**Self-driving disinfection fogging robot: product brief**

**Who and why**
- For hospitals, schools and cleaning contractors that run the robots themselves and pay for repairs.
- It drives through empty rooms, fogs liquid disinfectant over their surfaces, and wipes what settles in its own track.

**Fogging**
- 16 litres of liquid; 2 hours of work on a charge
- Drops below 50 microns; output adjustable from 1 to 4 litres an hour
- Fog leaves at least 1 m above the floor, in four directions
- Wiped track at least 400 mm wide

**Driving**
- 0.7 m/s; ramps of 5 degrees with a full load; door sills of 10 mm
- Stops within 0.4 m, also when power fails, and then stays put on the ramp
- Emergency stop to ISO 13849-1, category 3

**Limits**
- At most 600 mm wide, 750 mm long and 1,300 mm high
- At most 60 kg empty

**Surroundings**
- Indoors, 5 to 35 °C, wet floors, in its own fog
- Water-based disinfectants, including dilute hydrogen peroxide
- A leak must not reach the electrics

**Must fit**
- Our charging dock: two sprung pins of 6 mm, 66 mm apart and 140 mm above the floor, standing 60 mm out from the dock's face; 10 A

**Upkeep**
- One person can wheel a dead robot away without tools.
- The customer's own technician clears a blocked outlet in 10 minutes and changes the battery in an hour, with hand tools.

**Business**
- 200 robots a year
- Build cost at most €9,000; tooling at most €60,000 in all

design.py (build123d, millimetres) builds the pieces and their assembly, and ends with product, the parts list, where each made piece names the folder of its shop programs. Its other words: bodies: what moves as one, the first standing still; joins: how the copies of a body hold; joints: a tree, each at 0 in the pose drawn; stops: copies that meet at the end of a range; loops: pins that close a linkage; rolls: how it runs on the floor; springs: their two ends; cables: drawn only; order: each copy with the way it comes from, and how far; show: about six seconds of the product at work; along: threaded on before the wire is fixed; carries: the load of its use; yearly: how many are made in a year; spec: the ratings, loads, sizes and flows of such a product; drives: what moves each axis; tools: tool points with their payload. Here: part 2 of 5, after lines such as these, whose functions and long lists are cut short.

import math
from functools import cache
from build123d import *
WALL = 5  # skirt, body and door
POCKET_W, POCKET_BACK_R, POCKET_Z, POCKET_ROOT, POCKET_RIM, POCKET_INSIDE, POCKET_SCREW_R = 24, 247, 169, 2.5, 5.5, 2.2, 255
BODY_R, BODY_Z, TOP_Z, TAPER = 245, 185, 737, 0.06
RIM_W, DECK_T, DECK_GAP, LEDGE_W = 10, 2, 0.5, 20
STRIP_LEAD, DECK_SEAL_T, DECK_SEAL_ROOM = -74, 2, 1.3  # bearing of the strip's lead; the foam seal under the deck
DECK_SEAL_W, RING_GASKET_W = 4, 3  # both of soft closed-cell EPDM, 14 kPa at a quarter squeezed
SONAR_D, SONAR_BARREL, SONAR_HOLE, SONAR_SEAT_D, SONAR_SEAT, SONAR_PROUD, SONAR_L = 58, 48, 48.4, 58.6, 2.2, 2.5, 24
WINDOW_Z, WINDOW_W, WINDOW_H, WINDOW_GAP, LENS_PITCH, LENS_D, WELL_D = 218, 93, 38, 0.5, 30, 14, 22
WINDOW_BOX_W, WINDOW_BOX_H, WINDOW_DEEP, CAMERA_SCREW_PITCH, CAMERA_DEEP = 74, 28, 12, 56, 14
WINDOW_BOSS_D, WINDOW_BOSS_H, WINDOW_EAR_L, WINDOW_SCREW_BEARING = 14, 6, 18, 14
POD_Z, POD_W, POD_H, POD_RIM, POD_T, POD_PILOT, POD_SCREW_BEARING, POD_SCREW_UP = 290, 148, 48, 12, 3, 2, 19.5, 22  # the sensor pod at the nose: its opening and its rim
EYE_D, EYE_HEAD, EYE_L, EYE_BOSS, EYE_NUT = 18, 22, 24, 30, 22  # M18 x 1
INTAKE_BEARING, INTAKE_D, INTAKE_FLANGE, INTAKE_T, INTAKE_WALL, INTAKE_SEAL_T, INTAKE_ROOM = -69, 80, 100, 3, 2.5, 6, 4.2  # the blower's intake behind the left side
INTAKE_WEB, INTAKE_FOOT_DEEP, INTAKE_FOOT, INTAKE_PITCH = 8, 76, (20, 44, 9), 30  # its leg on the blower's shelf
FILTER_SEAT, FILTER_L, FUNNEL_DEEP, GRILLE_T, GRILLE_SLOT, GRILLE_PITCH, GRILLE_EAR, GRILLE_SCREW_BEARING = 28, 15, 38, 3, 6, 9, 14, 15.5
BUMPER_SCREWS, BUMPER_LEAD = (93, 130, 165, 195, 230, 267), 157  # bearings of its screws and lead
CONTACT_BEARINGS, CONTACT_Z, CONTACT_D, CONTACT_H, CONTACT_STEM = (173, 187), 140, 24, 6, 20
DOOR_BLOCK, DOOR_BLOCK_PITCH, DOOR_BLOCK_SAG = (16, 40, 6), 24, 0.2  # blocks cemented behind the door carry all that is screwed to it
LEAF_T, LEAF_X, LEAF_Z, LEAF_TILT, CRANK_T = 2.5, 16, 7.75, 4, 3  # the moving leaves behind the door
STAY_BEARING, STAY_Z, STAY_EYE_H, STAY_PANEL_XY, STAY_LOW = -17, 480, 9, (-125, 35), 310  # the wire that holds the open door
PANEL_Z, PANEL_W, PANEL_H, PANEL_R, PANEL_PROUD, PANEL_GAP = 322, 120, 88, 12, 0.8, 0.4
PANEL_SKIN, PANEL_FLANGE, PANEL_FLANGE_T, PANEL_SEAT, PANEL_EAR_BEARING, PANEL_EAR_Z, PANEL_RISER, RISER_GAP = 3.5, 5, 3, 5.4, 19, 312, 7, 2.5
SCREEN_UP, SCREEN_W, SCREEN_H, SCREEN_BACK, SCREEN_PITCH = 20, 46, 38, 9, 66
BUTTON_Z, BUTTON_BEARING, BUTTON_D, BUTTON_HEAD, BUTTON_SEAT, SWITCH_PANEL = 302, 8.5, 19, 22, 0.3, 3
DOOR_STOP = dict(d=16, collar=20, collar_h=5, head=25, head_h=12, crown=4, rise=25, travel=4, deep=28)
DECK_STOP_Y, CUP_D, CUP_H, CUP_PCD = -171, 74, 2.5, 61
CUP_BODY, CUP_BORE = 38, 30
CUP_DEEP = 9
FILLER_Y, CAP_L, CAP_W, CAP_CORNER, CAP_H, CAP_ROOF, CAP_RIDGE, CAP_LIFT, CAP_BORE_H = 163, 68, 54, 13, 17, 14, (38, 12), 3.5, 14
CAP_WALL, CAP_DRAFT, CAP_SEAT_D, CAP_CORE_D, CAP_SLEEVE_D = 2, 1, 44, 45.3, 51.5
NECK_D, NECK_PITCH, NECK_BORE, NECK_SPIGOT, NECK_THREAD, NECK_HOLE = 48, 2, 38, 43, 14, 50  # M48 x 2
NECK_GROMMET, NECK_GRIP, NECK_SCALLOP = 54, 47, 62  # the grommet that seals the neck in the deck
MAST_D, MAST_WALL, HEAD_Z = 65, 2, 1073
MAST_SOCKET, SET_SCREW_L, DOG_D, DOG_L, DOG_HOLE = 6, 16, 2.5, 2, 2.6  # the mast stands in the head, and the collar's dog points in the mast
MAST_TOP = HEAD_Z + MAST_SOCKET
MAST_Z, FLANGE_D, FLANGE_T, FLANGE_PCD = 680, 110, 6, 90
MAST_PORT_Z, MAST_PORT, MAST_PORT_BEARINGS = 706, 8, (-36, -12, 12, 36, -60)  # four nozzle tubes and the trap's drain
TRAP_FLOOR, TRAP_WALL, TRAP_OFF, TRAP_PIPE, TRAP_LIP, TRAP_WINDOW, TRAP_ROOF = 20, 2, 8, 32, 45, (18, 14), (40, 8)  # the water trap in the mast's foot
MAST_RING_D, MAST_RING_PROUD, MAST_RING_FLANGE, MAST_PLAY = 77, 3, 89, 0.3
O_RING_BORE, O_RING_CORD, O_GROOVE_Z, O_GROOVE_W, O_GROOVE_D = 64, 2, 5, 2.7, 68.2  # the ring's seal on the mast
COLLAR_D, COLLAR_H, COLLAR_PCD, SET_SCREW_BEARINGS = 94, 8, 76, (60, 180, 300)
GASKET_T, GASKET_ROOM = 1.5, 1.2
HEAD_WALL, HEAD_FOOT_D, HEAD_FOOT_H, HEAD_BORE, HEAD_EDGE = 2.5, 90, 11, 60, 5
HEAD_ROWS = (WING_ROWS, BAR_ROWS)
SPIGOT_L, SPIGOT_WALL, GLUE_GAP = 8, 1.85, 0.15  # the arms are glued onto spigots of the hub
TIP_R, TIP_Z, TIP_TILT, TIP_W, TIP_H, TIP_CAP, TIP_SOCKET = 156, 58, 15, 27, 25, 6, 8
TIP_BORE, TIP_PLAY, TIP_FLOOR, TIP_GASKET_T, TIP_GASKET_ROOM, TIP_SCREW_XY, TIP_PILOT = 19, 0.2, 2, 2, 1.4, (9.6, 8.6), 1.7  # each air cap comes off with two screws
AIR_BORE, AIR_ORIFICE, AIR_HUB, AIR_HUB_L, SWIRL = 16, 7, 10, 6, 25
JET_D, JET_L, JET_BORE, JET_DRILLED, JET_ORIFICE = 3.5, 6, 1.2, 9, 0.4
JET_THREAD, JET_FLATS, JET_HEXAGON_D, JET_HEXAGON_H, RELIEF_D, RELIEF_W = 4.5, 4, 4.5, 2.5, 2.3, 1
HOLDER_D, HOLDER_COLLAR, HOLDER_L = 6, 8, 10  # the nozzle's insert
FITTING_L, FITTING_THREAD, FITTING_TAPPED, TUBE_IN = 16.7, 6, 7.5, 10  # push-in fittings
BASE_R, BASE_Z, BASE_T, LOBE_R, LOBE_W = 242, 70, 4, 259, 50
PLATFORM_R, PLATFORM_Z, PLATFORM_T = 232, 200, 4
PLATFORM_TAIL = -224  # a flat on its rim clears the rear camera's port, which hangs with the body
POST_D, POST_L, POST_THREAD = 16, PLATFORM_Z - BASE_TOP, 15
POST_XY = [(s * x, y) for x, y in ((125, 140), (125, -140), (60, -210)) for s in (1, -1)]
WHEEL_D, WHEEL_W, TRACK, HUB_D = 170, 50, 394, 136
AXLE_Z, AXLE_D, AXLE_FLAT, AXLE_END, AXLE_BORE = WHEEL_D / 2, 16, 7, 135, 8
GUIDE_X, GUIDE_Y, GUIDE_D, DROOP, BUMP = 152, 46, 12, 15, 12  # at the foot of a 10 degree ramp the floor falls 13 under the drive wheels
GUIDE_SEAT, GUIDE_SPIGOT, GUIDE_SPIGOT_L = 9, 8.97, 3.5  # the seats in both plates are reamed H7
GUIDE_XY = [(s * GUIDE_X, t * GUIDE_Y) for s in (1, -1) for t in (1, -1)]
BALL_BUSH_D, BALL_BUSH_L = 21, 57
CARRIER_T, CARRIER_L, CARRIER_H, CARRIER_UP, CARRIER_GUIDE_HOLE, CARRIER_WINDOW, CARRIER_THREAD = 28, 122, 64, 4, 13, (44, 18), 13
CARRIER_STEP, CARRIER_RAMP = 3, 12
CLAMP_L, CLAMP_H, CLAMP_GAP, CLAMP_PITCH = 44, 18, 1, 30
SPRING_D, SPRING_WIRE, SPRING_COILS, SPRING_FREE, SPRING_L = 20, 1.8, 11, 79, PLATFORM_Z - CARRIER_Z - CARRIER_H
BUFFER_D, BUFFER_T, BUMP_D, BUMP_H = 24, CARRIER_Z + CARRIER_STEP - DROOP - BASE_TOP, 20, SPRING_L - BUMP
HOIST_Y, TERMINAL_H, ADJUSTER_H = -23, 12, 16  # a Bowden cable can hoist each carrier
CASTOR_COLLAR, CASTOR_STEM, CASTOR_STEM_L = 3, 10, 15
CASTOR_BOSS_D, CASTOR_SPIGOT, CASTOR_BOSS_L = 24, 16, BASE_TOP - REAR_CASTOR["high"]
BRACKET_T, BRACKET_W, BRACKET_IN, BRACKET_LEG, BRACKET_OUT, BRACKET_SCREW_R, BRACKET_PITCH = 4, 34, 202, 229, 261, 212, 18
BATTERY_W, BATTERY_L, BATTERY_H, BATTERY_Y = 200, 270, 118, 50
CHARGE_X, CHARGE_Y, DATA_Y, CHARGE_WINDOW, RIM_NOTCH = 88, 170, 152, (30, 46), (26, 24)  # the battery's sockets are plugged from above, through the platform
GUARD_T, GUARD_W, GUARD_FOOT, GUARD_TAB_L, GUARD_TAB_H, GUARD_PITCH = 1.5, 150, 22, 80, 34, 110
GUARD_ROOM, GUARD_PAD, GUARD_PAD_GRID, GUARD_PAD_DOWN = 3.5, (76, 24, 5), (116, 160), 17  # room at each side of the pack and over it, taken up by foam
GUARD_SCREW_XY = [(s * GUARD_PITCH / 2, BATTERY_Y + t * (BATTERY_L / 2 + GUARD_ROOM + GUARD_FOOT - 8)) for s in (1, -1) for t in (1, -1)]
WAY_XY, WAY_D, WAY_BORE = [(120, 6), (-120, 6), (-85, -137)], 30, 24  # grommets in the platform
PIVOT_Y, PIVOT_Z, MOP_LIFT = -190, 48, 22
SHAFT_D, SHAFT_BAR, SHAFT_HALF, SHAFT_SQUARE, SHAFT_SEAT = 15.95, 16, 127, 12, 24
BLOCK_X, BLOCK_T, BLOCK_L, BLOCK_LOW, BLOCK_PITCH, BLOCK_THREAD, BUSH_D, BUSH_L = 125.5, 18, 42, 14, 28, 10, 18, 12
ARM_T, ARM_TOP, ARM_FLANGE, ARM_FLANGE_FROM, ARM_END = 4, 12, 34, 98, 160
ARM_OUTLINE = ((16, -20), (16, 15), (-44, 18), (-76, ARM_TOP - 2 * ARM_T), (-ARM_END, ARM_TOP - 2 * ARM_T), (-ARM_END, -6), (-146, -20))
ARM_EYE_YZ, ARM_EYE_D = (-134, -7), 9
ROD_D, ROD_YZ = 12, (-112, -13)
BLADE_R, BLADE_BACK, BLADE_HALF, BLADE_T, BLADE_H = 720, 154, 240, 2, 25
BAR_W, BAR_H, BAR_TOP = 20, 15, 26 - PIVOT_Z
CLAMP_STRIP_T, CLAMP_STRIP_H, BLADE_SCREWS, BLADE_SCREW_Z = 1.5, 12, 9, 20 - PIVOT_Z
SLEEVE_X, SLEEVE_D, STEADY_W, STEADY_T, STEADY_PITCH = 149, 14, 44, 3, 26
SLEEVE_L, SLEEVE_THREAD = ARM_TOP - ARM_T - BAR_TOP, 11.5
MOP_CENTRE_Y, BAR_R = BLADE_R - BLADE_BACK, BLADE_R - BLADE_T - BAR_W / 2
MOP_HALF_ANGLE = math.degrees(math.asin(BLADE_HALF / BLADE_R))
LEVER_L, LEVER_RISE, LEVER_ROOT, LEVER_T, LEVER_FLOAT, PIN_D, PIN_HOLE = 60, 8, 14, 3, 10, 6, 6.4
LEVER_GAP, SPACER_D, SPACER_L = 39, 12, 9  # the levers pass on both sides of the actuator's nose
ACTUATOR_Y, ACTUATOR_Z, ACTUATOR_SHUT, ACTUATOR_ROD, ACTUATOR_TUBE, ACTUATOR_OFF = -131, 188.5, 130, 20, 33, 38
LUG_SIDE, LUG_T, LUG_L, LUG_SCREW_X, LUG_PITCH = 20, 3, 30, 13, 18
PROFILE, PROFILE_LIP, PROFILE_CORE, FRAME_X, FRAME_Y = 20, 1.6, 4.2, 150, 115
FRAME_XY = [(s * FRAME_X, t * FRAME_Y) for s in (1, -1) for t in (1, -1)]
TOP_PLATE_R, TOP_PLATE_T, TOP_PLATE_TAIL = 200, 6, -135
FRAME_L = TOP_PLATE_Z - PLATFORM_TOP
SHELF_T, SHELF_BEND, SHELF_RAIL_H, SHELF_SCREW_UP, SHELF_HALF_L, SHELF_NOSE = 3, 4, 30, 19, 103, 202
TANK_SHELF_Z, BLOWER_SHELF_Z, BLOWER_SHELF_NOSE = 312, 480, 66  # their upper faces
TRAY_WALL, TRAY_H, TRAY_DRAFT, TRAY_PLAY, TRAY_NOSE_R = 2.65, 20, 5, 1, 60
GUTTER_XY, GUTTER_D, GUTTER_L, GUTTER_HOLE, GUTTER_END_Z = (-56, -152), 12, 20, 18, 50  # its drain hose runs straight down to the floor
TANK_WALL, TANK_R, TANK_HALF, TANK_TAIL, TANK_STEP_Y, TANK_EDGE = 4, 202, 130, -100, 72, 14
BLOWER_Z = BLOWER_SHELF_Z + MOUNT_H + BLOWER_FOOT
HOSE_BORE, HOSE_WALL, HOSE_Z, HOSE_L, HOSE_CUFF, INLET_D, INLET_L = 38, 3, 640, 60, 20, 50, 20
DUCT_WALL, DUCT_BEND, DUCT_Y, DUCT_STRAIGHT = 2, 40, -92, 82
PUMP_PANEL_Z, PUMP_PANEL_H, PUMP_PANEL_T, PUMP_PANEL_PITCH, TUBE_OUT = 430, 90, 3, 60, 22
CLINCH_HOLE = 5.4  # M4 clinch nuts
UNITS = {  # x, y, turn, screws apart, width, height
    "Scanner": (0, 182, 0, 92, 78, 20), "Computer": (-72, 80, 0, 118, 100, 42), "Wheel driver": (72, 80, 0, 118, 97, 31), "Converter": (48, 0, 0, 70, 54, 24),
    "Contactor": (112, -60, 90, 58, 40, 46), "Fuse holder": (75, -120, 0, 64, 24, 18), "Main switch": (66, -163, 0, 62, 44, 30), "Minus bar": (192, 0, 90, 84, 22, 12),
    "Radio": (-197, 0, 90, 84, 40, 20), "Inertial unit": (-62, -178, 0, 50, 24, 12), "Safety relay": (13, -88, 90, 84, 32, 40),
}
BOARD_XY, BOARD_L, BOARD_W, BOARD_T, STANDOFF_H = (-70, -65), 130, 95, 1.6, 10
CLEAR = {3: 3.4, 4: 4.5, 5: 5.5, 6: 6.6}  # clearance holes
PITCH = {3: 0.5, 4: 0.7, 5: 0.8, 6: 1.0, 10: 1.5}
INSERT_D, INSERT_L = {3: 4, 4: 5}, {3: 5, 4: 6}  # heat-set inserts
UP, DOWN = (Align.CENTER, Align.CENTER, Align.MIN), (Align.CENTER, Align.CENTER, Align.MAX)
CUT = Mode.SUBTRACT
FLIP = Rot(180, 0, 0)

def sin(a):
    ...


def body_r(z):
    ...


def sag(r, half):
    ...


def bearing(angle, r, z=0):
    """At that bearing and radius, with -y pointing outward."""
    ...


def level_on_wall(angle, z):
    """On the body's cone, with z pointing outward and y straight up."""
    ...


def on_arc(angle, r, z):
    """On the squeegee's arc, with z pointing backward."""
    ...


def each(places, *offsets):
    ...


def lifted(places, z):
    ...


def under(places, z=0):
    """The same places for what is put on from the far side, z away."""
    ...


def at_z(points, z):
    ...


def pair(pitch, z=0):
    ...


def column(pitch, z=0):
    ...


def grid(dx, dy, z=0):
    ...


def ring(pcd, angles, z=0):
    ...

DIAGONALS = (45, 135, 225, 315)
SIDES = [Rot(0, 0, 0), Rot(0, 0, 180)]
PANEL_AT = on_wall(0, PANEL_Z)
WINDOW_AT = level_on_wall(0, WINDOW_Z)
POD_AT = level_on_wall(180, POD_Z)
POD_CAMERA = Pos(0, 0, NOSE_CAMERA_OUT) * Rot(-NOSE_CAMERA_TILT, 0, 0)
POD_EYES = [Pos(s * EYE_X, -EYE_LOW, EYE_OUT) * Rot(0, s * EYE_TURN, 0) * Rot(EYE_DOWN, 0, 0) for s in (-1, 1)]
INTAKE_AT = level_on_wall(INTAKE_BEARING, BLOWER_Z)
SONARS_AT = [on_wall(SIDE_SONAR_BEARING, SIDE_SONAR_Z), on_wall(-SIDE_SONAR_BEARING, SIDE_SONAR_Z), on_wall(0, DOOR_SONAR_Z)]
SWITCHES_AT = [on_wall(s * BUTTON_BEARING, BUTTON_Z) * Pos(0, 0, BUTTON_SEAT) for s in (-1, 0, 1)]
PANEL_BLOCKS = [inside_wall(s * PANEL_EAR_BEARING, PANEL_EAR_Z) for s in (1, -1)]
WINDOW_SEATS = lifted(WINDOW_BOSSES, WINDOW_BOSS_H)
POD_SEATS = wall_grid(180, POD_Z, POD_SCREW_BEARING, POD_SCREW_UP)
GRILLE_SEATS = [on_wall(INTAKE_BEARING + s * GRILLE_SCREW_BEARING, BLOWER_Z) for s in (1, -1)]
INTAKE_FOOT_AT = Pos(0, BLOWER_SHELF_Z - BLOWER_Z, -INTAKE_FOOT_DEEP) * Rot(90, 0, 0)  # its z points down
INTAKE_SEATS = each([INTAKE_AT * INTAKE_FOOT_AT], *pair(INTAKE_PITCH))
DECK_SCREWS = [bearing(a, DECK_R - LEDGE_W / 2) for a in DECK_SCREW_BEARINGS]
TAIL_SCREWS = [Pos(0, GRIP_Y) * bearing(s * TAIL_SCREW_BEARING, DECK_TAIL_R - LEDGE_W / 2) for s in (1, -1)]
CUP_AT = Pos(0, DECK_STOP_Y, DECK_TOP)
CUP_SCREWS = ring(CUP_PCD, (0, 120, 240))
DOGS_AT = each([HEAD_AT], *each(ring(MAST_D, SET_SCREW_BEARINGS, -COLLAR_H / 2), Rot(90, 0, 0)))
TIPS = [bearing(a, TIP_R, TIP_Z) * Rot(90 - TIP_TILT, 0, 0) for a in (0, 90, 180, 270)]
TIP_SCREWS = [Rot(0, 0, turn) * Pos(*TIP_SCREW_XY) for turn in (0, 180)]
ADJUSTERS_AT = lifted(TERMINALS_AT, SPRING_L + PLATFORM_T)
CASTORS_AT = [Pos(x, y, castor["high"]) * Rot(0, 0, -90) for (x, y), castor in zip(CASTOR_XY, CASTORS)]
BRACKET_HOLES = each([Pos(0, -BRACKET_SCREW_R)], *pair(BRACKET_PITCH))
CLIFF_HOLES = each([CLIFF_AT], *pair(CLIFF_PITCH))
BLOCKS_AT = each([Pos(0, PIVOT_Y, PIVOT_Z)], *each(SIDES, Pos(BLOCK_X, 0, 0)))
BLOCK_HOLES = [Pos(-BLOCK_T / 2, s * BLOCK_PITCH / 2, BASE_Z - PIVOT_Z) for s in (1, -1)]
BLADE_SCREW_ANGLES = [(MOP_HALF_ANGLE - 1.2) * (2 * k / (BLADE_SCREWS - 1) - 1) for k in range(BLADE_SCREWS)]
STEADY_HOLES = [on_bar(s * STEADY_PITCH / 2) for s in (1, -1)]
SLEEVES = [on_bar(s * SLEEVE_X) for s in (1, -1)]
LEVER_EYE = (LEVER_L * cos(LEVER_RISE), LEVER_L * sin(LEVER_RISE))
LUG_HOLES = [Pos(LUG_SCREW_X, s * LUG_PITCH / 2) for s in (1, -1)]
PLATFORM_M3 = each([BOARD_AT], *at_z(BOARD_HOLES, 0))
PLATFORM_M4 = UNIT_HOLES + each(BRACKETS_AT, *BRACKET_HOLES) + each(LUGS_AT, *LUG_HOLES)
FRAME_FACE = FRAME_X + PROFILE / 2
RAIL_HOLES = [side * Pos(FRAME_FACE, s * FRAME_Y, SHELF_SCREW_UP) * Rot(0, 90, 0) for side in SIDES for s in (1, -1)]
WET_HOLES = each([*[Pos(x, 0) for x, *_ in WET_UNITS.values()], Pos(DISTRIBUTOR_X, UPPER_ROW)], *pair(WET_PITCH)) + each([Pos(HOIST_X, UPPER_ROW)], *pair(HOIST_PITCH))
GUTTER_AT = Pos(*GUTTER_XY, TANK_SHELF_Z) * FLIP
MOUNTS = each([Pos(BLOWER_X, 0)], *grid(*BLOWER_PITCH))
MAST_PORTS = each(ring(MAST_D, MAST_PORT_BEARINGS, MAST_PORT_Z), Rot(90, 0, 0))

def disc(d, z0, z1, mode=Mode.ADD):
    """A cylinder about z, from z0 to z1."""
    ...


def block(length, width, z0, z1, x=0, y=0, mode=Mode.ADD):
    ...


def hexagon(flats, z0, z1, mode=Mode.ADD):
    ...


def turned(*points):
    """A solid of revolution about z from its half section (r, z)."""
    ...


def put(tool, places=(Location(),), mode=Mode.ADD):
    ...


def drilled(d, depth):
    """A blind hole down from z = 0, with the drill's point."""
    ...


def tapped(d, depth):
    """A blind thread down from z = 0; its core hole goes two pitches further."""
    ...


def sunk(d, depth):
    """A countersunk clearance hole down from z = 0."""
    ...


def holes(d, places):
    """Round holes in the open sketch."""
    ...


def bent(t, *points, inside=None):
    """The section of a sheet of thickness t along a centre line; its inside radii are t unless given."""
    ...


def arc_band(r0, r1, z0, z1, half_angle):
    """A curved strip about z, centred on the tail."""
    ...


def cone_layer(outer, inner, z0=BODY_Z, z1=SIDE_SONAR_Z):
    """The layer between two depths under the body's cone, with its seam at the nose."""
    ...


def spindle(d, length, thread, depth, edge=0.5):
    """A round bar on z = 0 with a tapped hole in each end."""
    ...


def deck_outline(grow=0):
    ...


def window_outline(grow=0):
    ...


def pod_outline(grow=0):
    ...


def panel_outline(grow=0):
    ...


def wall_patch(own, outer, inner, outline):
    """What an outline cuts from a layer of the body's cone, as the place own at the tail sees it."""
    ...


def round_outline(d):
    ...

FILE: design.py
def make_control_panel():
    """Comes through the door from behind, its flange bedded in sealant, and carries the screen, the stop button and two push buttons."""
    own = PANEL_AT.inverse()
    back = PANEL_SEAT + PANEL_FLANGE_T
    with BuildPart() as flange:
        add(own * cone_layer(PANEL_SEAT, back))
        extrude(panel_outline(PANEL_FLANGE), amount=-30, mode=Mode.INTERSECT)
    with BuildPart() as hollow:
        add(own * cone_layer(PANEL_SKIN, 2 * back))
        extrude(panel_outline(-PANEL_FLANGE_T), amount=-30, mode=Mode.INTERSECT)
    with BuildPart() as panel:
        add(own * cone_layer(-PANEL_PROUD, back))
        extrude(Pos(0, 0, 5) * panel_outline(), amount=-30, mode=Mode.INTERSECT)
        add(flange.part)
        add(hollow.part, mode=CUT)
        with Locations(*each([Pos(0, SCREEN_UP)], *pair(SCREEN_PITCH))):
            disc(7, -PANEL_SKIN, -SCREEN_BACK)
            disc(1.7, -PANEL_SKIN, -SCREEN_BACK, CUT)
        block(SCREEN_W, SCREEN_H, 5, -back, y=SCREEN_UP, mode=CUT)
        for place, d in zip(SWITCHES_AT, (DOOR_STOP["d"], BUTTON_D, BUTTON_D)):
            with Locations(own * place):
                disc(BUTTON_HEAD + 1, 0, 3, CUT)
                disc(d + 0.3, 0, -back, CUT)
                disc(BUTTON_HEAD + 6, -SWITCH_PANEL, -back, CUT)
        width, length, high = DOOR_BLOCK
        for side, place in zip((1, -1), PANEL_BLOCKS):  # an ear reaches over each of two blocks
            with Locations(own * place):
                block(PANEL_RISER, length, 1, high + LEAF_T, x=-side * ((width + PANEL_RISER) / 2 + RISER_GAP))
                block(width + RISER_GAP, length, high, high + LEAF_T, x=-side * RISER_GAP / 2)
                with Locations(*column(DOOR_BLOCK_PITCH)):
                    disc(CLEAR[4], high, high + LEAF_T, CUT)
    return panel.part


@cache
def camera_seat():
    """The wells, lens bores and screw holes of a stereo camera behind the face z = 0."""
    with BuildPart() as seat:
        with Locations(*pair(LENS_PITCH)):
            disc(WELL_D, 5, -4)
            disc(LENS_D + 0.5, 0, -WINDOW_DEEP)
        with Locations(*pair(CAMERA_SCREW_PITCH)):
            disc(2.3, -WINDOW_DEEP + 7.5, -WINDOW_DEEP)
    return seat.part


def make_window():
    """The oblong port of the rear stereo camera; it comes through the body from behind, bedded in sealant, on two ears."""
    with BuildPart() as window:
        add(wall_patch(WINDOW_AT, -PANEL_PROUD, WALL - 1, window_outline()))
        with BuildSketch(Plane.XY.offset(-WALL + 0.7)):
            RectangleRounded(WINDOW_BOX_W, WINDOW_BOX_H, 5)
        extrude(amount=WALL - 0.7 - WINDOW_DEEP)
        block(WINDOW_BOX_W - 20, WINDOW_BOX_H, -2, -WINDOW_DEEP)
        add(camera_seat(), mode=CUT)
        for side, place in zip((1, -1), WINDOW_SEATS):
            block(PANEL_RISER, WINDOW_BOSS_D - 2, -WALL - 1, -WINDOW_DEEP - 3, x=side * (WINDOW_BOX_W / 2 + 1))
            with Locations(WINDOW_AT.inverse() * place):
                block(WINDOW_EAR_L, WINDOW_BOSS_D, 0, LEAF_T, x=-side * WINDOW_EAR_L / 2)
                disc(WINDOW_BOSS_D, 0, LEAF_T)
                disc(CLEAR[3], 0, LEAF_T, CUT)
    return window.part


def make_nose_pod():
    """Goes on from outside, bedded in sealant, with the forward camera and both front cliff sensors, whose leads are plugged in through its opening"""
    own, deep = level_on_wall(0, POD_Z), 60
    with BuildSketch() as hood:
        RectangleRounded(WINDOW_BOX_W, WINDOW_BOX_H, 5)
    with BuildPart() as pod:
        extrude(POD_CAMERA * hood.sketch, amount=-deep / 2)
        with Locations(*POD_EYES):
            disc(EYE_BOSS, 0, -deep)
        add(own.inverse() * cone_layer(-POD_T / 2, 2 * deep), mode=CUT)
        add(wall_patch(own, -POD_T, 0, pod_outline(POD_RIM)))
        add(wall_patch(own, -POD_T / 2, POD_PILOT, pod_outline(-0.5)))
        put(camera_seat(), [POD_CAMERA], CUT)
        with Locations(POD_CAMERA):
            block(WINDOW_BOX_W - 6, WINDOW_BOX_H - 6, -WINDOW_DEEP, -deep, mode=CUT)
        with Locations(*POD_EYES):
            disc(EYE_D + 0.3, 1, -deep, CUT)
            hexagon(EYE_NUT + 0.4, -deep, -SWITCH_PANEL, CUT)  # keeps the nut from turning
        with Locations(*[POD_AT.inverse() * seat for seat in POD_SEATS]):
            disc(CLEAR[3], -1, POD_T + 1, CUT)
    return pod.part


INTAKE_OWN = level_on_wall(0, BLOWER_Z)
INTAKE_FACE = WALL + INTAKE_ROOM


def make_intake():
    """Stands on the blower's shelf, holds the air filter and leads to the blower's duct. The body only comes down against its foam ring"""
    r, pipe, t, end = INTAKE_D / 2, INLET_D / 2, INTAKE_WALL, -FUNNEL_DEEP - INLET_L
    (width, length, high), low, under_duct = INTAKE_FOOT, BLOWER_SHELF_Z - BLOWER_Z, -pipe - 3 * DUCT_WALL
    near, far, over_rail = width / 2 - INTAKE_FOOT_DEEP, -width / 2 - INTAKE_FOOT_DEEP, low + SHELF_RAIL_H + 3
    with BuildPart() as intake:
        add(turned((0, 0), (0, end), (pipe - 1, end), (pipe, end + 2), (pipe, -FUNNEL_DEEP), (r, -FILTER_SEAT - t), (r, 0)))
        with BuildSketch(Plane.ZY):
            Polygon((-FILTER_L, t - r), (-FUNNEL_DEEP, under_duct + t), (-FUNNEL_DEEP, under_duct), (near, under_duct), (far, over_rail), (far, low), (near, low), (near, over_rail), (-FILTER_SEAT, over_rail), align=None)
        extrude(amount=INTAKE_WEB / 2, both=True)
        with Locations(INTAKE_FOOT_AT):
            block(length, width, 0, -high)
            with Locations(*pair(INTAKE_PITCH)):
                disc(INSERT_D[4], 0, -high, CUT)
        add(INTAKE_OWN.inverse() * cone_layer(-20, INTAKE_FACE + INTAKE_T / 2, z1=TOP_Z), mode=CUT)
        add(wall_patch(INTAKE_OWN, INTAKE_FACE, INTAKE_FACE + INTAKE_T, round_outline(INTAKE_FLANGE)))
        add(turned((0, 0), (0, end), (pipe - t, end), (pipe - t, t - FUNNEL_DEEP - 1), (r - 2 * t, -FILTER_SEAT), (r - t, -FILTER_SEAT), (r - t, 0)), mode=CUT)
    return intake.part


def make_intake_grille():
    with BuildSketch() as outline:
        Circle(INTAKE_FLANGE / 2)
        SlotCenterToCenter(2 * body_r(BLOWER_Z) * sin(GRILLE_SCREW_BEARING), GRILLE_EAR)
    with BuildSketch() as slots:
        with GridLocations(0, GRILLE_PITCH, 1, 7):
            Rectangle(INTAKE_D, GRILLE_SLOT)
        Circle(INTAKE_D / 2 - 2 * INTAKE_WALL, mode=Mode.INTERSECT)
    with BuildPart() as grille:
        add(wall_patch(INTAKE_OWN, -GRILLE_T, 0, outline.sketch))
        extrude(slots.sketch, amount=20, both=True, mode=CUT)
        with Locations(*[INTAKE_AT.inverse() * seat for seat in GRILLE_SEATS]):
            disc(CLEAR[3], -1, GRILLE_T + 1, CUT)
    return grille.part


@cache
def make_charge_contact():
    r, stem = CONTACT_D / 2, 3
    return turned((0, -CONTACT_STEM), (stem - 0.6, -CONTACT_STEM), (stem, 0.6 - CONTACT_STEM), (stem, 0), (r, 0), (r, CONTACT_H - 2), (r - 2, CONTACT_H), (0, CONTACT_H))


# ================================================================ deck, mast and head
def make_deck():
    with BuildPart() as deck:
        with BuildSketch():
            add(deck_outline())
            Circle(MAST_RING_D / 2 + 0.2, mode=CUT)
            holes(NECK_GROMMET, [Pos(0, FILLER_Y)])
            holes(CUP_BODY + 0.5, [CUP_AT])
            holes(CLEAR[3], each([CUP_AT], *CUP_SCREWS))
        extrude(amount=DECK_T)
        put(sunk(3, DECK_T), lifted(DECK_SCREWS + TAIL_SCREWS, DECK_T), CUT)  # flush heads in the deck's colour
    return deck.part


def make_deck_seal():
    """Lies in the groove of the body's ledge, outside the screws, so that spills and settled fog stay outside"""
    with BuildPart() as seal:
        with BuildSketch():
            add(deck_outline())
            add(deck_outline(-DECK_SEAL_W), mode=CUT)
        extrude(amount=DECK_SEAL_T)
    return seal.part


def make_stop_cup():
    """Sinks the collar of the deck's stop button, which sits in a 22.3 hole (IEC 60947-5-1) and roofs the well with its head."""
    hole, floor = 22.3 / 2, -CUP_DEEP - SWITCH_PANEL
    with BuildPart() as cup:
        add(turned((hole, floor), (CUP_BODY / 2 - 0.5, floor), (CUP_BODY / 2, floor + 0.5), (CUP_BODY / 2, 0), (CUP_D / 2, 0), (CUP_D / 2, CUP_H - 1.5), (CUP_D / 2 - 1.5, CUP_H),
                   (CUP_BORE / 2, CUP_H), (CUP_BORE / 2, -CUP_DEEP), (hole, -CUP_DEEP)))
        put(sunk(3, CUP_H), lifted(CUP_SCREWS, CUP_H), CUT)
    return cup.part


def cap_form(inset=0):
    """The cap's outside, or with an inset the room under its walls and roof."""
    with BuildPart() as form:
        draft = CAP_H * sin(CAP_DRAFT)
        for z, length, width, corner, shrink in ((0, CAP_L, CAP_W, CAP_CORNER, inset), (CAP_H - inset, CAP_L, CAP_W, CAP_CORNER, inset + draft), (CAP_H + CAP_ROOF - inset, *CAP_RIDGE, 3, 0)):
            with BuildSketch(Plane.XY.offset(z)) as plan:
                Rectangle(length, width)
                chamfer(plan.vertices(), corner)
                if shrink:
                    offset(amount=-shrink, kind=Kind.INTERSECTION)
        loft(ruled=True)
    return form.part


def cap_blank():
    """As moulded: cored out round its sleeve and above its seat, with a vent."""
    top = CAP_H + CAP_ROOF
    with BuildPart() as hollow:
        with BuildSketch() as pockets:
            Rectangle(CAP_L, CAP_W)
            chamfer(pockets.vertices(), CAP_CORNER)
            offset(amount=-CAP_WALL - 0.3, kind=Kind.INTERSECTION)
            Circle(CAP_SLEEVE_D / 2, mode=CUT)
            fillet([v for v in pockets.vertices() if abs(math.hypot(v.X, v.Y) - CAP_SLEEVE_D / 2) < 0.01], 1.2)
        extrude(amount=top - CAP_ROOF / 2, taper=CAP_DRAFT)
        Cone(CAP_SEAT_D / 2, CAP_SEAT_D / 2 - top * sin(CAP_DRAFT), top, align=UP)
        add(cap_form(CAP_WALL), mode=Mode.INTERSECT)
    with BuildPart() as cap:
        add(cap_form())
        add(hollow.part, mode=CUT)
        Cone(CAP_CORE_D / 2 + CAP_BORE_H * sin(CAP_DRAFT), CAP_CORE_D / 2, CAP_BORE_H, align=UP, mode=CUT)
        with Locations((CAP_RIDGE[0] / 3, 0)):
            disc(1.5, 0, top, CUT)
    return cap.part


def make_filler_cap():
    with BuildPart() as cap:
        add(cap_blank())
        disc(NECK_D, 0, CAP_BORE_H, CUT)
    return cap.part


MAST_RING_SEAT = WALL - DECK_T


def mast_ring_blank():
    bore, r = MAST_D / 2 + MAST_PLAY, MAST_RING_D / 2
    top = WALL + DECK_SEAL_ROOM + MAST_RING_PROUD
    return turned((bore + 0.5, 0), (MAST_RING_FLANGE / 2, 0), (MAST_RING_FLANGE / 2, MAST_RING_SEAT), (r, MAST_RING_SEAT), (r, top - 1.5), (r - 1.5, top), (bore, top), (bore, 0.5))


def make_mast_ring():
    """An O-ring seals it on the mast, and a foam gasket under the deck."""
    with BuildPart() as collar:
        add(mast_ring_blank())
        disc(O_GROOVE_D, O_GROOVE_Z - O_GROOVE_W / 2, O_GROOVE_Z + O_GROOVE_W / 2, CUT)
    return collar.part


def make_ring_gasket():
    bore = MAST_RING_D / 2 + 0.1
    with BuildPart() as gasket:
        with BuildSketch():
            Circle(bore + RING_GASKET_W)
            Circle(bore, mode=CUT)
        extrude(amount=DECK_SEAL_T)
    return gasket.part


def make_mast():
    with BuildPart() as mast:
        with BuildSketch():
            Circle(MAST_D / 2)
            Circle(MAST_D / 2 - MAST_WALL, mode=CUT)
        extrude(amount=MAST_TOP - MAST_Z)
        with Locations(*each([Pos(0, 0, -MAST_Z)], *MAST_PORTS)):
            disc(MAST_PORT, 1, -5, CUT)
        with Locations(*each([Pos(0, 0, -MAST_Z)], *DOGS_AT)):
            disc(DOG_HOLE, 1, -5, CUT)
    return mast.part


def make_trap():
    """Bonded into the mast's foot. The air rises through a roofed standpipe; what runs down the mast gathers round it, and leaves by a tube instead of falling into the blower"""
    r, t, (width, high), (roof, rise) = MAST_D / 2 - MAST_WALL - GLUE_GAP, TRAP_WALL, TRAP_WINDOW, TRAP_ROOF
    eaves = TRAP_LIP + high
    with BuildPart() as trap:
        add(turned((r - t, -t), (r + 0.8, -t), (MAST_D / 2, 0), (r, 0), (r, TRAP_FLOOR - 0.5), (r - 0.5, TRAP_FLOOR), (0, TRAP_FLOOR), (0, TRAP_FLOOR - t), (r - t, TRAP_FLOOR - t)))
        with Locations((0, TRAP_OFF)):
            add(turned((0, TRAP_FLOOR), (TRAP_PIPE / 2, TRAP_FLOOR), (TRAP_PIPE / 2, eaves), (roof / 2, eaves), (roof / 2, eaves + 1), (0, eaves + rise)))
            disc(TRAP_PIPE - 2 * t, 0, eaves, CUT)
            block(roof, width, TRAP_LIP, eaves, mode=CUT)
            block(width, roof, TRAP_LIP, eaves, mode=CUT)
    return trap.part


def make_mast_flange():
    with BuildPart() as flange:
        with BuildSketch():
            Circle(FLANGE_D / 2)
            Circle((MAST_D + MAST_PLAY) / 2, mode=CUT)
            holes(CLEAR[6], ring(FLANGE_PCD, DIAGONALS))
        extrude(amount=FLANGE_T)
    return flange.part


def make_head_collar():
    bore, r = (MAST_D + MAST_PLAY) / 2, COLLAR_D / 2
    with BuildPart() as collar:
        add(turned((bore + 0.5, -COLLAR_H), (r - 1, -COLLAR_H), (r, 1 - COLLAR_H), (r, 0), (bore, 0), (bore, 0.5 - COLLAR_H)))
        with Locations(*ring(COLLAR_PCD, DIAGONALS)):
            Hole(CLEAR[4] / 2)
        with Locations(*each(ring(COLLAR_D, SET_SCREW_BEARINGS, -COLLAR_H / 2), Rot(90, 0, 0))):
            disc(4, 1, bore - r - 1, CUT)
    return collar.part


def make_head_gasket():
    with BuildPart() as gasket:
        with BuildSketch():
            Circle(MAST_D / 2)
            Circle(HEAD_BORE / 2, mode=CUT)
        extrude(amount=GASKET_T)
    return gasket.part


def duct_section(place, width, height, inset):
    with BuildSketch() as section:
        RectangleRounded(width - 2 * inset, height - 2 * inset, HEAD_EDGE - inset)
    return place * section.face()


def row_section(k, row, inset):
    r, half, z0, z1 = row
    return duct_section(bearing(90 * k, r, (z0 + z1) / 2) * Rot(90, 0, 0), 2 * half, z1 - z0, inset)


def hub_form(inset, mouth):
    """The hub up to the four seams; with insets for its wall and its mouths, the air way inside."""
    with BuildPart() as form:
        for k, rows in enumerate(2 * HEAD_ROWS):
            loft([row_section(k, row, inset) for row in rows[:-1]] + [row_section(k, rows[-1], mouth)], ruled=True)
    return form.part


def spray_arm_form(k, inset):
    with BuildPart() as form:
        tip = [duct_section(TIPS[k] * Pos(0, 0, -back), TIP_W, TIP_H, inset) for back in (TIP_CAP + TIP_SOCKET, TIP_CAP)]
        loft([row_section(k, HEAD_ROWS[k][-1], inset), *tip], ruled=True)
    return form.part


@cache
def make_spray_arm(k):
    """0: the long arm at nose and tail; 1: the short arm at each side. Its tip is solid round the air cap's seat."""
    back = -TIP_CAP - TIP_SOCKET
    with BuildPart() as room:
        add(spray_arm_form(k, HEAD_WALL))
        with Locations(TIPS[k]):
            block(2 * TIP_W, 2 * TIP_H, 0, back - TIP_FLOOR, mode=CUT)
    with BuildPart() as arm:
        add(spray_arm_form(k, 0))
        add(room.part, mode=CUT)
        with Locations(TIPS[k]):
            disc(TIP_BORE, 0, back, CUT)
            disc(AIR_BORE, 0, back - TIP_FLOOR, CUT)
            with Locations(*TIP_SCREWS):
                disc(TIP_PILOT, 0, back, CUT)
    return arm.part


def spigot(k):
    with BuildPart() as tube:
        add(spray_arm_form(k, HEAD_WALL + GLUE_GAP))
        add(spray_arm_form(k, HEAD_WALL + GLUE_GAP + SPIGOT_WALL), mode=CUT)
        with Locations(Rot(0, 0, 90 * k)):
            block(2 * TIP_R, 2 * (HEAD_ROWS[k][-1][0] + SPIGOT_L), 0, 2 * TIP_Z, mode=Mode.INTERSECT)
    return tube.part


def make_head():
    with BuildPart() as head:
        add(hub_form(0, 0))
        Cone(HEAD_FOOT_D / 2 - 2, HEAD_FOOT_D / 2 + 1, HEAD_FOOT_H + 4, align=UP)
        add(hub_form(HEAD_WALL, HEAD_WALL + GLUE_GAP + SPIGOT_WALL), mode=CUT)
        for k in (0, 1):
            put(spigot(k), SIDES)
        with Locations(*ring(COLLAR_PCD, DIAGONALS)):  # bosses of the collar's screws
            disc(10, 1, HEAD_FOOT_H + 4)
        disc(HEAD_BORE, 0, HEAD_FOOT_H + 6, CUT)
        disc(MAST_D + MAST_PLAY, 0, MAST_SOCKET + GASKET_ROOM, CUT)
        Cone((MAST_D + MAST_PLAY) / 2 + 0.5, (MAST_D + MAST_PLAY) / 2, 0.5, align=UP, mode=CUT)
        with Locations(*ring(COLLAR_PCD, DIAGONALS)):
            disc(5, 0, HEAD_FOOT_H - 2, CUT)
    return head.part


@cache
def make_air_cap():
    """Stops on the shoulder in an arm's tip, and draws out with its tube. Three slanted vanes carry the nozzle and swirl the air, which leaves through the ring round the jet."""
    back = -TIP_CAP - TIP_SOCKET
    with BuildPart() as cap:
        extrude(duct_section(Location(), TIP_W, TIP_H, 0), amount=TIP_GASKET_ROOM - TIP_CAP)
        chamfer(cap.edges().group_by(Axis.Z)[-1], 1)
        disc(TIP_BORE - 2 * TIP_PLAY, 0, back)
        with Locations(*TIP_SCREWS):
            disc(2.4, 0, -TIP_CAP, CUT)
        wide, narrow = AIR_BORE / 2, AIR_ORIFICE / 2
        add(turned((0, 0), (0, back), (wide, back), (wide, -TIP_CAP - 1), (narrow, -3.5), (narrow, -2), (wide - 1, 0)), mode=CUT)
        disc(AIR_HUB, back, back + AIR_HUB_L)
        with Locations(*each(ring((AIR_BORE + AIR_HUB) / 2, (0, 120, 240), back + AIR_HUB_L / 2), Rot(0, SWIRL, 0))):
            Box(1.4, (AIR_BORE - AIR_HUB) / 2 + 1.6, AIR_HUB_L - 0.5)
        disc(HOLDER_D + 0.1, back, back + AIR_HUB_L, CUT)
    return cap.part


@cache
def make_tip_gasket():
    with BuildPart() as gasket:
        with BuildSketch():
            RectangleRounded(TIP_W, TIP_H, HEAD_EDGE)
            Circle(TIP_BORE / 2 - TIP_PLAY, mode=CUT)
            holes(2.4, TIP_SCREWS)
        extrude(amount=TIP_GASKET_T)
    return gasket.part


@cache
def make_nozzle_insert():
    """Bonded into the air cap's hub from behind: M5 for the tube's fitting, M3 for the nozzle."""
    r, collar = HOLDER_D / 2, HOLDER_COLLAR / 2
    with BuildPart() as insert:
        add(turned((0, -HOLDER_L), (collar, -HOLDER_L), (collar, 0), (r, 0), (r, AIR_HUB_L - 0.3), (r - 0.3, AIR_HUB_L), (0, AIR_HUB_L)))
        put(tapped(5, FITTING_TAPPED), [Pos(0, 0, -HOLDER_L) * FLIP], CUT)
        disc(3 - PITCH[3], -HOLDER_L, AIR_HUB_L, CUT)
        disc(3, AIR_HUB_L, AIR_HUB_L - JET_THREAD - 1, CUT)
    return insert.part


@cache
def make_nozzle():
    """Screws in from the front (M3), and comes out for cleaning with a 4 mm nut driver through the air ring."""
    tip, root, neck = JET_D / 2, RELIEF_D / 2, JET_HEXAGON_D / 2
    with BuildPart() as nozzle:
        add(turned((0, -JET_THREAD), (1.2, -JET_THREAD), (1.5, 0.3 - JET_THREAD), (1.5, -RELIEF_W), (root, -RELIEF_W), (root, 0), (neck, 0), (neck, JET_HEXAGON_H), (tip, JET_HEXAGON_H),
                   (tip, JET_L), (0, JET_L)))
        hexagon(JET_FLATS, -JET_THREAD, JET_L, Mode.INTERSECT)
        put(drilled(JET_BORE, JET_DRILLED), [Pos(0, 0, -JET_THREAD) * FLIP], CUT)
        disc(JET_ORIFICE, 0, JET_L, CUT)
    return nozzle.part

# ================================================================ chassis
def make_base_plate():
    with BuildPart() as plate:
        with BuildSketch():
            Circle(BASE_R)
            with Locations(*[bearing(a, BASE_R) for a in BUMPER_SCREWS[1:-1]]):  # these back the skirt behind the bumper, but for the flanks, where the wheels are
                RectangleRounded(LOBE_W, 2 * (LOBE_R - BASE_R), 10)
            with Locations(*each(SIDES, Pos((TRACK - WHEEL_W) / 2 - 4, 0))):
                RectangleRounded(2 * WHEEL_W, WHEEL_D + 14, 6, align=(Align.MIN, Align.CENTER), mode=CUT)
            with Locations(*each(SIDES, Pos(GUIDE_X + 10, 0))):
                RectangleRounded(2 * CARRIER_T + 4, CLAMP_L + 10, 5, mode=CUT)
            with Locations(*each(SIDES, Pos(AXLE_END - 10, 0))):  # the motors' leads dip into these at full droop
                RectangleRounded(52, 36, 10, mode=CUT)
            with Locations(*[(s * (SHAFT_HALF + ARM_T / 2), PIVOT_Y - 30) for s in (1, -1)]):  # the squeegee's arms rise into these slots
                SlotOverall(70, ARM_T + 3, rotation=90, mode=CUT)
            with Locations((0, ACTUATOR_Y - 8)):
                RectangleRounded(LEVER_GAP + 21, 56, 8, mode=CUT)
            with Locations((0, BATTERY_Y)):
                with GridLocations(BATTERY_W / 2 - 12, BATTERY_L / 2 - 14, 2, 2):
                    RectangleRounded(BATTERY_W / 2 - 36, BATTERY_L / 2 - 40, 15, mode=CUT)
            holes(CLEAR[6], at_z(POST_XY, 0))
            holes(GUIDE_SEAT, at_z(GUIDE_XY, 0))
            holes(GUTTER_HOLE, [GUTTER_AT])
            holes(CASTOR_SPIGOT + 0.3, CASTORS_AT)
            holes(CLEAR[5], each(BLOCKS_AT, *BLOCK_HOLES))
            holes(CLEAR[4], at_z(GUARD_SCREW_XY, 0))
            holes(4, CLIFF_HOLES)
        extrude(amount=BASE_T)
    return plate.part


@cache
def make_castor_boss():
    """Welded into the base plate, from below at the tail and from above at the nose, and tapped M10 for a castor's stem."""
    bore, r, spigot, shoulder = CASTOR_STEM / 2, CASTOR_BOSS_D / 2, CASTOR_SPIGOT / 2, CASTOR_BOSS_L - BASE_T
    return turned((bore, 0), (r - 0.5, 0), (r, 0.5), (r, shoulder), (spigot, shoulder), (spigot, CASTOR_BOSS_L - 0.5), (spigot - 0.5, CASTOR_BOSS_L), (bore, CASTOR_BOSS_L))


def make_platform():
    with BuildPart() as plate:
        with BuildSketch():
            Circle(PLATFORM_R)
            with Locations((0, PLATFORM_TAIL)):
                Rectangle(2 * PLATFORM_R, PLATFORM_R, align=(Align.CENTER, Align.MAX), mode=CUT)
            with Locations(*[UNITS[name][:2] for name in ("Computer", "Wheel driver")], BOARD_XY):  # these give off heat downward
                RectangleRounded(76, 60, 12, mode=CUT)
            with Locations(*[(s * CHARGE_X, (CHARGE_Y + DATA_Y) / 2) for s in (1, -1)]):
                RectangleRounded(*CHARGE_WINDOW, 6, mode=CUT)
            with Locations(*[(s * CHARGE_X, PLATFORM_R - sag(PLATFORM_R, CHARGE_X)) for s in (1, -1)]):  # the skirt's leads come up here
                RectangleRounded(*RIM_NOTCH, 8, mode=CUT)
            holes(WAY_D, at_z(WAY_XY, 0))
            holes(CLEAR[6], at_z(POST_XY, 0))
            holes(GUIDE_SEAT, at_z(GUIDE_XY, 0))
            holes(GUTTER_HOLE, [GUTTER_AT])
            holes(CLEAR[5], at_z(FRAME_XY, 0))
            holes(6, ADJUSTERS_AT)
            holes(4, PLATFORM_M4)
            holes(3, PLATFORM_M3)
        extrude(amount=PLATFORM_T)
    return plate.part


@cache
def make_chassis_post():
    return spindle(POST_D, POST_L, 6, POST_THREAD)


@cache
def make_guide():
    """Of hardened, hard-chromed shafting, h6 over its chrome for the linear ball bushes; its spigots stand in the plates."""
    r, spigot, half, end = GUIDE_D / 2, GUIDE_SPIGOT / 2, POST_L / 2, POST_L / 2 + GUIDE_SPIGOT_L
    with BuildPart() as guide:
        top = [(r, half - 0.3), (r - 0.3, half), (spigot, half), (spigot, end - 0.5), (spigot - 0.5, end), (0, end)]
        add(turned(*[(x, half - z) for x, z in top[::-1]], *[(x, half + z) for x, z in top]))
        put(tapped(6, POST_THREAD + 2), [Pos(0, 0, POST_L + GUIDE_SPIGOT_L), Pos(0, 0, -GUIDE_SPIGOT_L) * FLIP], CUT)
    return guide.part


def carrier_outline():
    with BuildSketch(Plane.YZ) as outline:
        half = [(CLAMP_L / 2, 0), (CLAMP_L / 2 + CARRIER_RAMP, CARRIER_STEP), (CARRIER_L / 2, CARRIER_STEP), (CARRIER_L / 2, CARRIER_H)]
        Polygon(*half, *[(-y, z) for y, z in half[::-1]], align=None)
        with Locations((0, -CARRIER_UP)):
            Circle(AXLE_D / 2, mode=CUT)
        with Locations((0, CARRIER_H / 2)):
            RectangleRounded(*CARRIER_WINDOW, 6, mode=CUT)
    return outline.sketch


@cache
def make_carrier():
    """Rides on two ball bushes; the wheel's axle lies in the seat along its underside."""
    with BuildPart() as carrier:
        extrude(carrier_outline(), amount=CARRIER_T / 2, both=True)
        with Locations((0, GUIDE_Y, CARRIER_STEP), (0, -GUIDE_Y, CARRIER_STEP)):
            disc(BALL_BUSH_D, 0, BALL_BUSH_L, CUT)  # H7
            disc(CARRIER_GUIDE_HOLE, 0, CARRIER_H, CUT)
            Cone(BALL_BUSH_D / 2 + 0.5, BALL_BUSH_D / 2, 0.5, align=UP, mode=CUT)
        put(tapped(6, CARRIER_THREAD), [Pos(0, s * CLAMP_PITCH / 2) * FLIP for s in (1, -1)], CUT)
        put(tapped(6, CARRIER_THREAD), [Pos(0, y, CARRIER_H) for y in (0, HOIST_Y)], CUT)
    return carrier.part


@cache
def make_axle_clamp():
    """Bears on the axle's flat and takes the motor's torque."""
    with BuildPart() as clamp:
        Box(CARRIER_T, CLAMP_L, CLAMP_H, align=DOWN)
        block(CARRIER_T, AXLE_D + 0.2, 0, CLAMP_GAP - CARRIER_UP - AXLE_FLAT, mode=CUT)
        with Locations((0, CLAMP_PITCH / 2), (0, -CLAMP_PITCH / 2)):
            Hole(CLEAR[6] / 2)
    return clamp.part


@cache
def make_spring():
    with BuildPart() as spring:
        disc(SPRING_D, 0, SPRING_L)
        disc(SPRING_D - 2 * SPRING_WIRE, 0, SPRING_L, CUT)
    return spring.part


@cache
def make_buffer():
    with BuildPart() as buffer:
        with BuildSketch():
            Circle(BUFFER_D / 2)
            Circle(6.1, mode=CUT)
        extrude(amount=BUFFER_T)
    return buffer.part


@cache
def make_skirt_bracket():
    top, foot = PLATFORM_Z - BRACKET_T / 2, POCKET_Z - WALL - BRACKET_T / 2
    with BuildPart() as bracket:
        extrude(Plane.YZ * bent(BRACKET_T, (-BRACKET_IN, top), (-BRACKET_LEG, top), (-BRACKET_LEG, foot), (-BRACKET_OUT, foot)), amount=BRACKET_W / 2, both=True)
        with Locations(*BRACKET_HOLES):
            disc(CLEAR[4], 0, PLATFORM_Z, CUT)
        with Locations((0, -POCKET_SCREW_R)):
            disc(4, 0, PLATFORM_Z, CUT)
    return bracket.part


def make_battery_guard():
    t = GUARD_T
    end, side, top = (BATTERY_L + t) / 2 + GUARD_ROOM, (BATTERY_W + t) / 2 + GUARD_ROOM, BATTERY_H + GUARD_ROOM + t / 2
    toe = BATTERY_L / 2 + GUARD_ROOM + GUARD_FOOT
    with BuildPart() as guard:
        extrude(Plane.YZ * bent(t, (-toe, t / 2), (-end, t / 2), (-end, top), (end, top), (end, t / 2), (toe, t / 2)), amount=GUARD_W / 2, both=True)
        extrude(Plane.XZ * bent(t, (-side, top - GUARD_TAB_H), (-side, top), (side, top), (side, top - GUARD_TAB_H)), amount=GUARD_TAB_L / 2, both=True)
        with Locations(*[(x, y - BATTERY_Y) for x, y in GUARD_SCREW_XY]):
            disc(CLINCH_HOLE, 0, t, CUT)
        with Locations((0, 70), (0, -70)):
            disc(80, top - t, top + t, CUT)
    return guard.part


@cache
def make_guard_pad():
    """Squeezed by 30%; it still presses on a pack that is 2 smaller, and takes one that is 2 larger."""
    with BuildPart() as pad:
        with BuildSketch():
            RectangleRounded(*GUARD_PAD[:2], 3)
        extrude(amount=GUARD_PAD[2])
    return pad.part


# ================================================================ squeegee
@cache
def make_pivot_block():
    with BuildPart() as pivot:
        block(BLOCK_T, BLOCK_L, -BLOCK_LOW, BASE_Z - PIVOT_Z, x=-BLOCK_T / 2)
        chamfer(pivot.edges().filter_by(Axis.X).group_by(Axis.Z)[0], 8)
        with Locations(Rot(0, 90, 0)):
            disc(BUSH_D, 0, -BLOCK_T, CUT)  # H7
            Cone(BUSH_D / 2, BUSH_D / 2 + 0.4, 0.4, align=DOWN, mode=CUT)
        put(tapped(5, BLOCK_THREAD), BLOCK_HOLES, CUT)
    return pivot.part


def make_pivot_shaft():
    """Along z, about its middle. A square at each end drives an arm."""
    end, r, bar = SHAFT_HALF + ARM_T - 0.2, SHAFT_D / 2, SHAFT_BAR / 2
    with BuildPart() as shaft:
        half = [(bar, SHAFT_HALF - SHAFT_SEAT), (r, SHAFT_HALF - SHAFT_SEAT), (r, end - 0.5), (r - 0.5, end), (0, end)]
        add(turned(*[(x, -z) for x, z in half[::-1]], *half))
        with Locations(*each([Location(), FLIP], *ring(SHAFT_SQUARE + SHAFT_BAR, (0, 90, 180, 270)))):
            block(SHAFT_BAR, SHAFT_BAR, SHAFT_HALF, end, mode=CUT)
        put(tapped(6, POST_THREAD), [Pos(0, 0, end), Pos(0, 0, -end) * FLIP], CUT)
    return shaft.part


@cache
def make_lever():
    """The actuator's pin presses on the low end of the slot; the rest of the slot lets the squeegee ride over a sill."""
    (y, z), root = LEVER_EYE, LEVER_ROOT
    with BuildPart() as lever:
        with BuildSketch() as outline:
            Polygon((-root, -root), (10, -root), (y + 9, z - 11), (y + 9, z + LEVER_FLOAT + 9), (y - 12, z + LEVER_FLOAT + 9), (10, root), (-root, root), align=None)
            fillet(outline.vertices(), 8)
            Circle(SHAFT_BAR / 2 + 0.1, mode=CUT)
            with Locations((y, z + LEVER_FLOAT / 2)):
                SlotCenterToCenter(LEVER_FLOAT, PIN_HOLE, rotation=90, mode=CUT)
        extrude(amount=LEVER_T)
    return lever.part


@cache
def make_right_arm():
    mid, top = SHAFT_HALF + ARM_T / 2, ARM_TOP - ARM_T / 2
    with BuildPart() as arm:
        with BuildSketch(Plane.YZ.offset(SHAFT_HALF)) as web:
            Polygon(*ARM_OUTLINE, align=None)
            fillet([v for v in web.vertices() if v.X > -ARM_FLANGE_FROM], 14)
            RectangleRounded(SHAFT_SQUARE + 0.2, SHAFT_SQUARE + 0.2, 0.8, mode=CUT)
            with Locations(ROD_YZ):
                Circle(CLEAR[6] / 2, mode=CUT)
            with Locations(ARM_EYE_YZ):
                Circle(ARM_EYE_D / 2, mode=CUT)
        extrude(amount=ARM_T)
        flange = bent(ARM_T, (mid, ARM_TOP - 2 * ARM_T - 1), (mid, top), (SHAFT_HALF + ARM_FLANGE, top))
        extrude(Plane.XZ.offset(ARM_FLANGE_FROM) * flange, amount=ARM_END - ARM_FLANGE_FROM, dir=(0, -1, 0))
        with BuildSketch():  # open to the tail, so that the squeegee slides off with its thumb screws slackened
            SlotCenterPoint((SLEEVE_X, -ARM_END), (SLEEVE_X, SLEEVES[0].position.Y), CLEAR[5])
        extrude(amount=ARM_TOP, mode=CUT)
    return arm.part


def make_left_arm():
    with BuildPart() as arm:
        add(mirror(make_right_arm(), Plane.YZ, mode=Mode.PRIVATE))
    return arm.part


def make_cross_rod():
    return spindle(ROD_D, 2 * SHAFT_HALF, 6, POST_THREAD)


@cache
def make_sleeve():
    return spindle(SLEEVE_D, SLEEVE_L, 5, SLEEVE_THREAD)


def on_mop_arc(r0, r1, z0, z1):
    return Pos(0, MOP_CENTRE_Y) * arc_band(r0, r1, z0, z1, MOP_HALF_ANGLE)


def make_squeegee_bar():
    with BuildPart() as bar:
        add(on_mop_arc(BAR_R - BAR_W / 2, BAR_R + BAR_W / 2, BAR_TOP - BAR_H, BAR_TOP))
        put(tapped(4, 9), [on_arc(a, BAR_R + BAR_W / 2, BLADE_SCREW_Z) for a in BLADE_SCREW_ANGLES], CUT)
        put(sunk(5, BAR_H), under(SLEEVES, -BAR_H), CUT)
        put(tapped(4, 8), STEADY_HOLES, CUT)
    return bar.part


def pierced_strip(r0, r1, z0, z1):
    with BuildPart() as strip:
        add(on_mop_arc(r0, r1, z0, z1))
        with Locations(*[on_arc(a, r1, BLADE_SCREW_Z) for a in BLADE_SCREW_ANGLES]):
            disc(CLEAR[4], 1, r0 - r1 - 1, CUT)
    return strip.part


def make_blade():
    """Its thin lip stands 14 free, and folds to follow the floor."""
    return pierced_strip(BLADE_R - BLADE_T, BLADE_R, -PIVOT_Z, BLADE_H - PIVOT_Z)


def make_clamp_strip():
    return pierced_strip(BLADE_R, BLADE_R + CLAMP_STRIP_T, BAR_TOP - CLAMP_STRIP_H, BAR_TOP)


def make_steady():
    """Reaches under the cross rod and keeps the bar from tipping as it drags."""
    tail, nose = MOP_CENTRE_Y - BAR_R - 8, ROD_YZ[0] + 7
    with BuildPart() as steady:
        with BuildSketch():
            with Locations((0, (tail + nose) / 2)):
                RectangleRounded(STEADY_W, nose - tail, 4)
            holes(CLEAR[4], STEADY_HOLES)
        extrude(amount=STEADY_T)
    return steady.part


@cache
def make_actuator_lug():
    with BuildPart() as lug:
        with BuildSketch(Plane.XZ):
            Polygon((0, 0), (LUG_SIDE, 0), (LUG_SIDE, LUG_T), (LUG_T, LUG_T), (LUG_T, LUG_SIDE), (0, LUG_SIDE), align=None)
        extrude(amount=LUG_L / 2, both=True)
        with Locations(*LUG_HOLES):
            disc(CLEAR[4], 0, LUG_T, CUT)
        with Locations(Pos(0, 0, PLATFORM_Z - ACTUATOR_Z) * Rot(0, 90, 0)):
            disc(PIN_HOLE, 0, LUG_T, CUT)
    return lug.part


# ================================================================ upper frame, tank and fogger
def profile_section():
    """Slotted profile 20 x 20, slot 6, for M5 hammer nuts."""
    face = PROFILE / 2
    half = [(3.1, face), (3.1, face - PROFILE_LIP), (5.5, face - PROFILE_LIP), (5.5, face - 3.5), (2.9, face - 6.1)]
    with BuildSketch() as section:
        RectangleRounded(PROFILE, PROFILE, 1.5)
        with PolarLocations(0, 4):
            Polygon(*half[::-1], *[(-x, y) for x, y in half], align=None, mode=CUT)
        Circle(PROFILE_CORE / 2, mode=CUT)
    return section.sketch


@cache
def make_frame_post():
    with BuildPart() as post:
        extrude(profile_section(), amount=FRAME_L)
        disc(5, 0, POST_THREAD, CUT)
        disc(5, FRAME_L - POST_THREAD, FRAME_L, CUT)
    return post.part


def make_top_plate():
    with BuildPart() as plate:
        with BuildSketch():
            Circle(TOP_PLATE_R)
            with Locations((0, TOP_PLATE_TAIL)):
                Rectangle(2 * TOP_PLATE_R, TOP_PLATE_R, align=(Align.CENTER, Align.MAX), mode=CUT)
            with Locations(*[(s * TOP_PLATE_R, SONARS_AT[0].position.Y) for s in (1, -1)]):  # the side sonars pass here as the body comes down
                RectangleRounded(54, SONAR_D + 10, 8, mode=CUT)
            with Locations((112, 0), (-112, 0)):
                RectangleRounded(76, 170, 25, mode=CUT)
            with Locations((0, 95), (0, -88)):
                SlotOverall(110, 42, mode=CUT)
            Circle(MAST_D / 2 + MAST_PLAY, mode=CUT)
            holes(NECK_HOLE, [Pos(0, FILLER_Y)])
            holes(3, DECK_SCREWS)
        extrude(amount=TOP_PLATE_T)
        put(sunk(5, TOP_PLATE_T), at_z(FRAME_XY, TOP_PLATE_T), CUT)
        put(sunk(6, TOP_PLATE_T), ring(FLANGE_PCD, DIAGONALS, TOP_PLATE_T), CUT)
    return plate.part


def shelf(nose):
    """A plate with its top on z = 0, bent up at each side into a rail that reaches both posts."""
    t = SHELF_T
    rail = FRAME_FACE + t / 2
    with BuildPart() as plate:
        section = bent(t, (-rail, SHELF_RAIL_H), (-rail, -t / 2), (rail, -t / 2), (rail, SHELF_RAIL_H), inside=SHELF_BEND)
        extrude(Plane.XZ.offset(SHELF_HALF_L) * section, amount=SHELF_HALF_L + nose, dir=(0, 1, 0))
        with BuildSketch(Plane.YZ.offset(FRAME_FACE), Plane.YZ.offset(-FRAME_FACE - t)):
            with Locations((0, SHELF_SCREW_UP)):
                RectangleRounded(2 * FRAME_Y + PROFILE, 2 * (SHELF_RAIL_H - SHELF_SCREW_UP), 4)
        extrude(amount=t)
        with Locations(*RAIL_HOLES):
            disc(CLEAR[5], 0, t, CUT)
    return plate.part


def make_tank_shelf():
    with BuildPart() as plate:
        add(shelf(SHELF_HALF_L))
        with BuildSketch():
            with Locations((0, SHELF_NOSE / 2)):
                RectangleRounded(2 * TANK_HALF, SHELF_NOSE, TRAY_NOSE_R)
        extrude(amount=-SHELF_T)
    return plate.part


def make_blower_shelf():
    with BuildPart() as plate:
        add(shelf(BLOWER_SHELF_NOSE))
        with Locations(*MOUNTS, *[(place.position.X, place.position.Y) for place in INTAKE_SEATS]):
            disc(CLEAR[4], 0, -SHELF_T, CUT)
    return plate.part


def make_pump_panel():
    with BuildPart() as panel:
        with BuildSketch():
            RectangleRounded(2 * FRAME_FACE, PUMP_PANEL_H, 4)
            holes(CLEAR[5], grid(2 * FRAME_X, PUMP_PANEL_PITCH))
            holes(CLINCH_HOLE, WET_HOLES)
            holes(CLEAR[4], [Pos(STAY_PANEL_XY)])
        extrude(amount=PUMP_PANEL_T)
    return panel.part
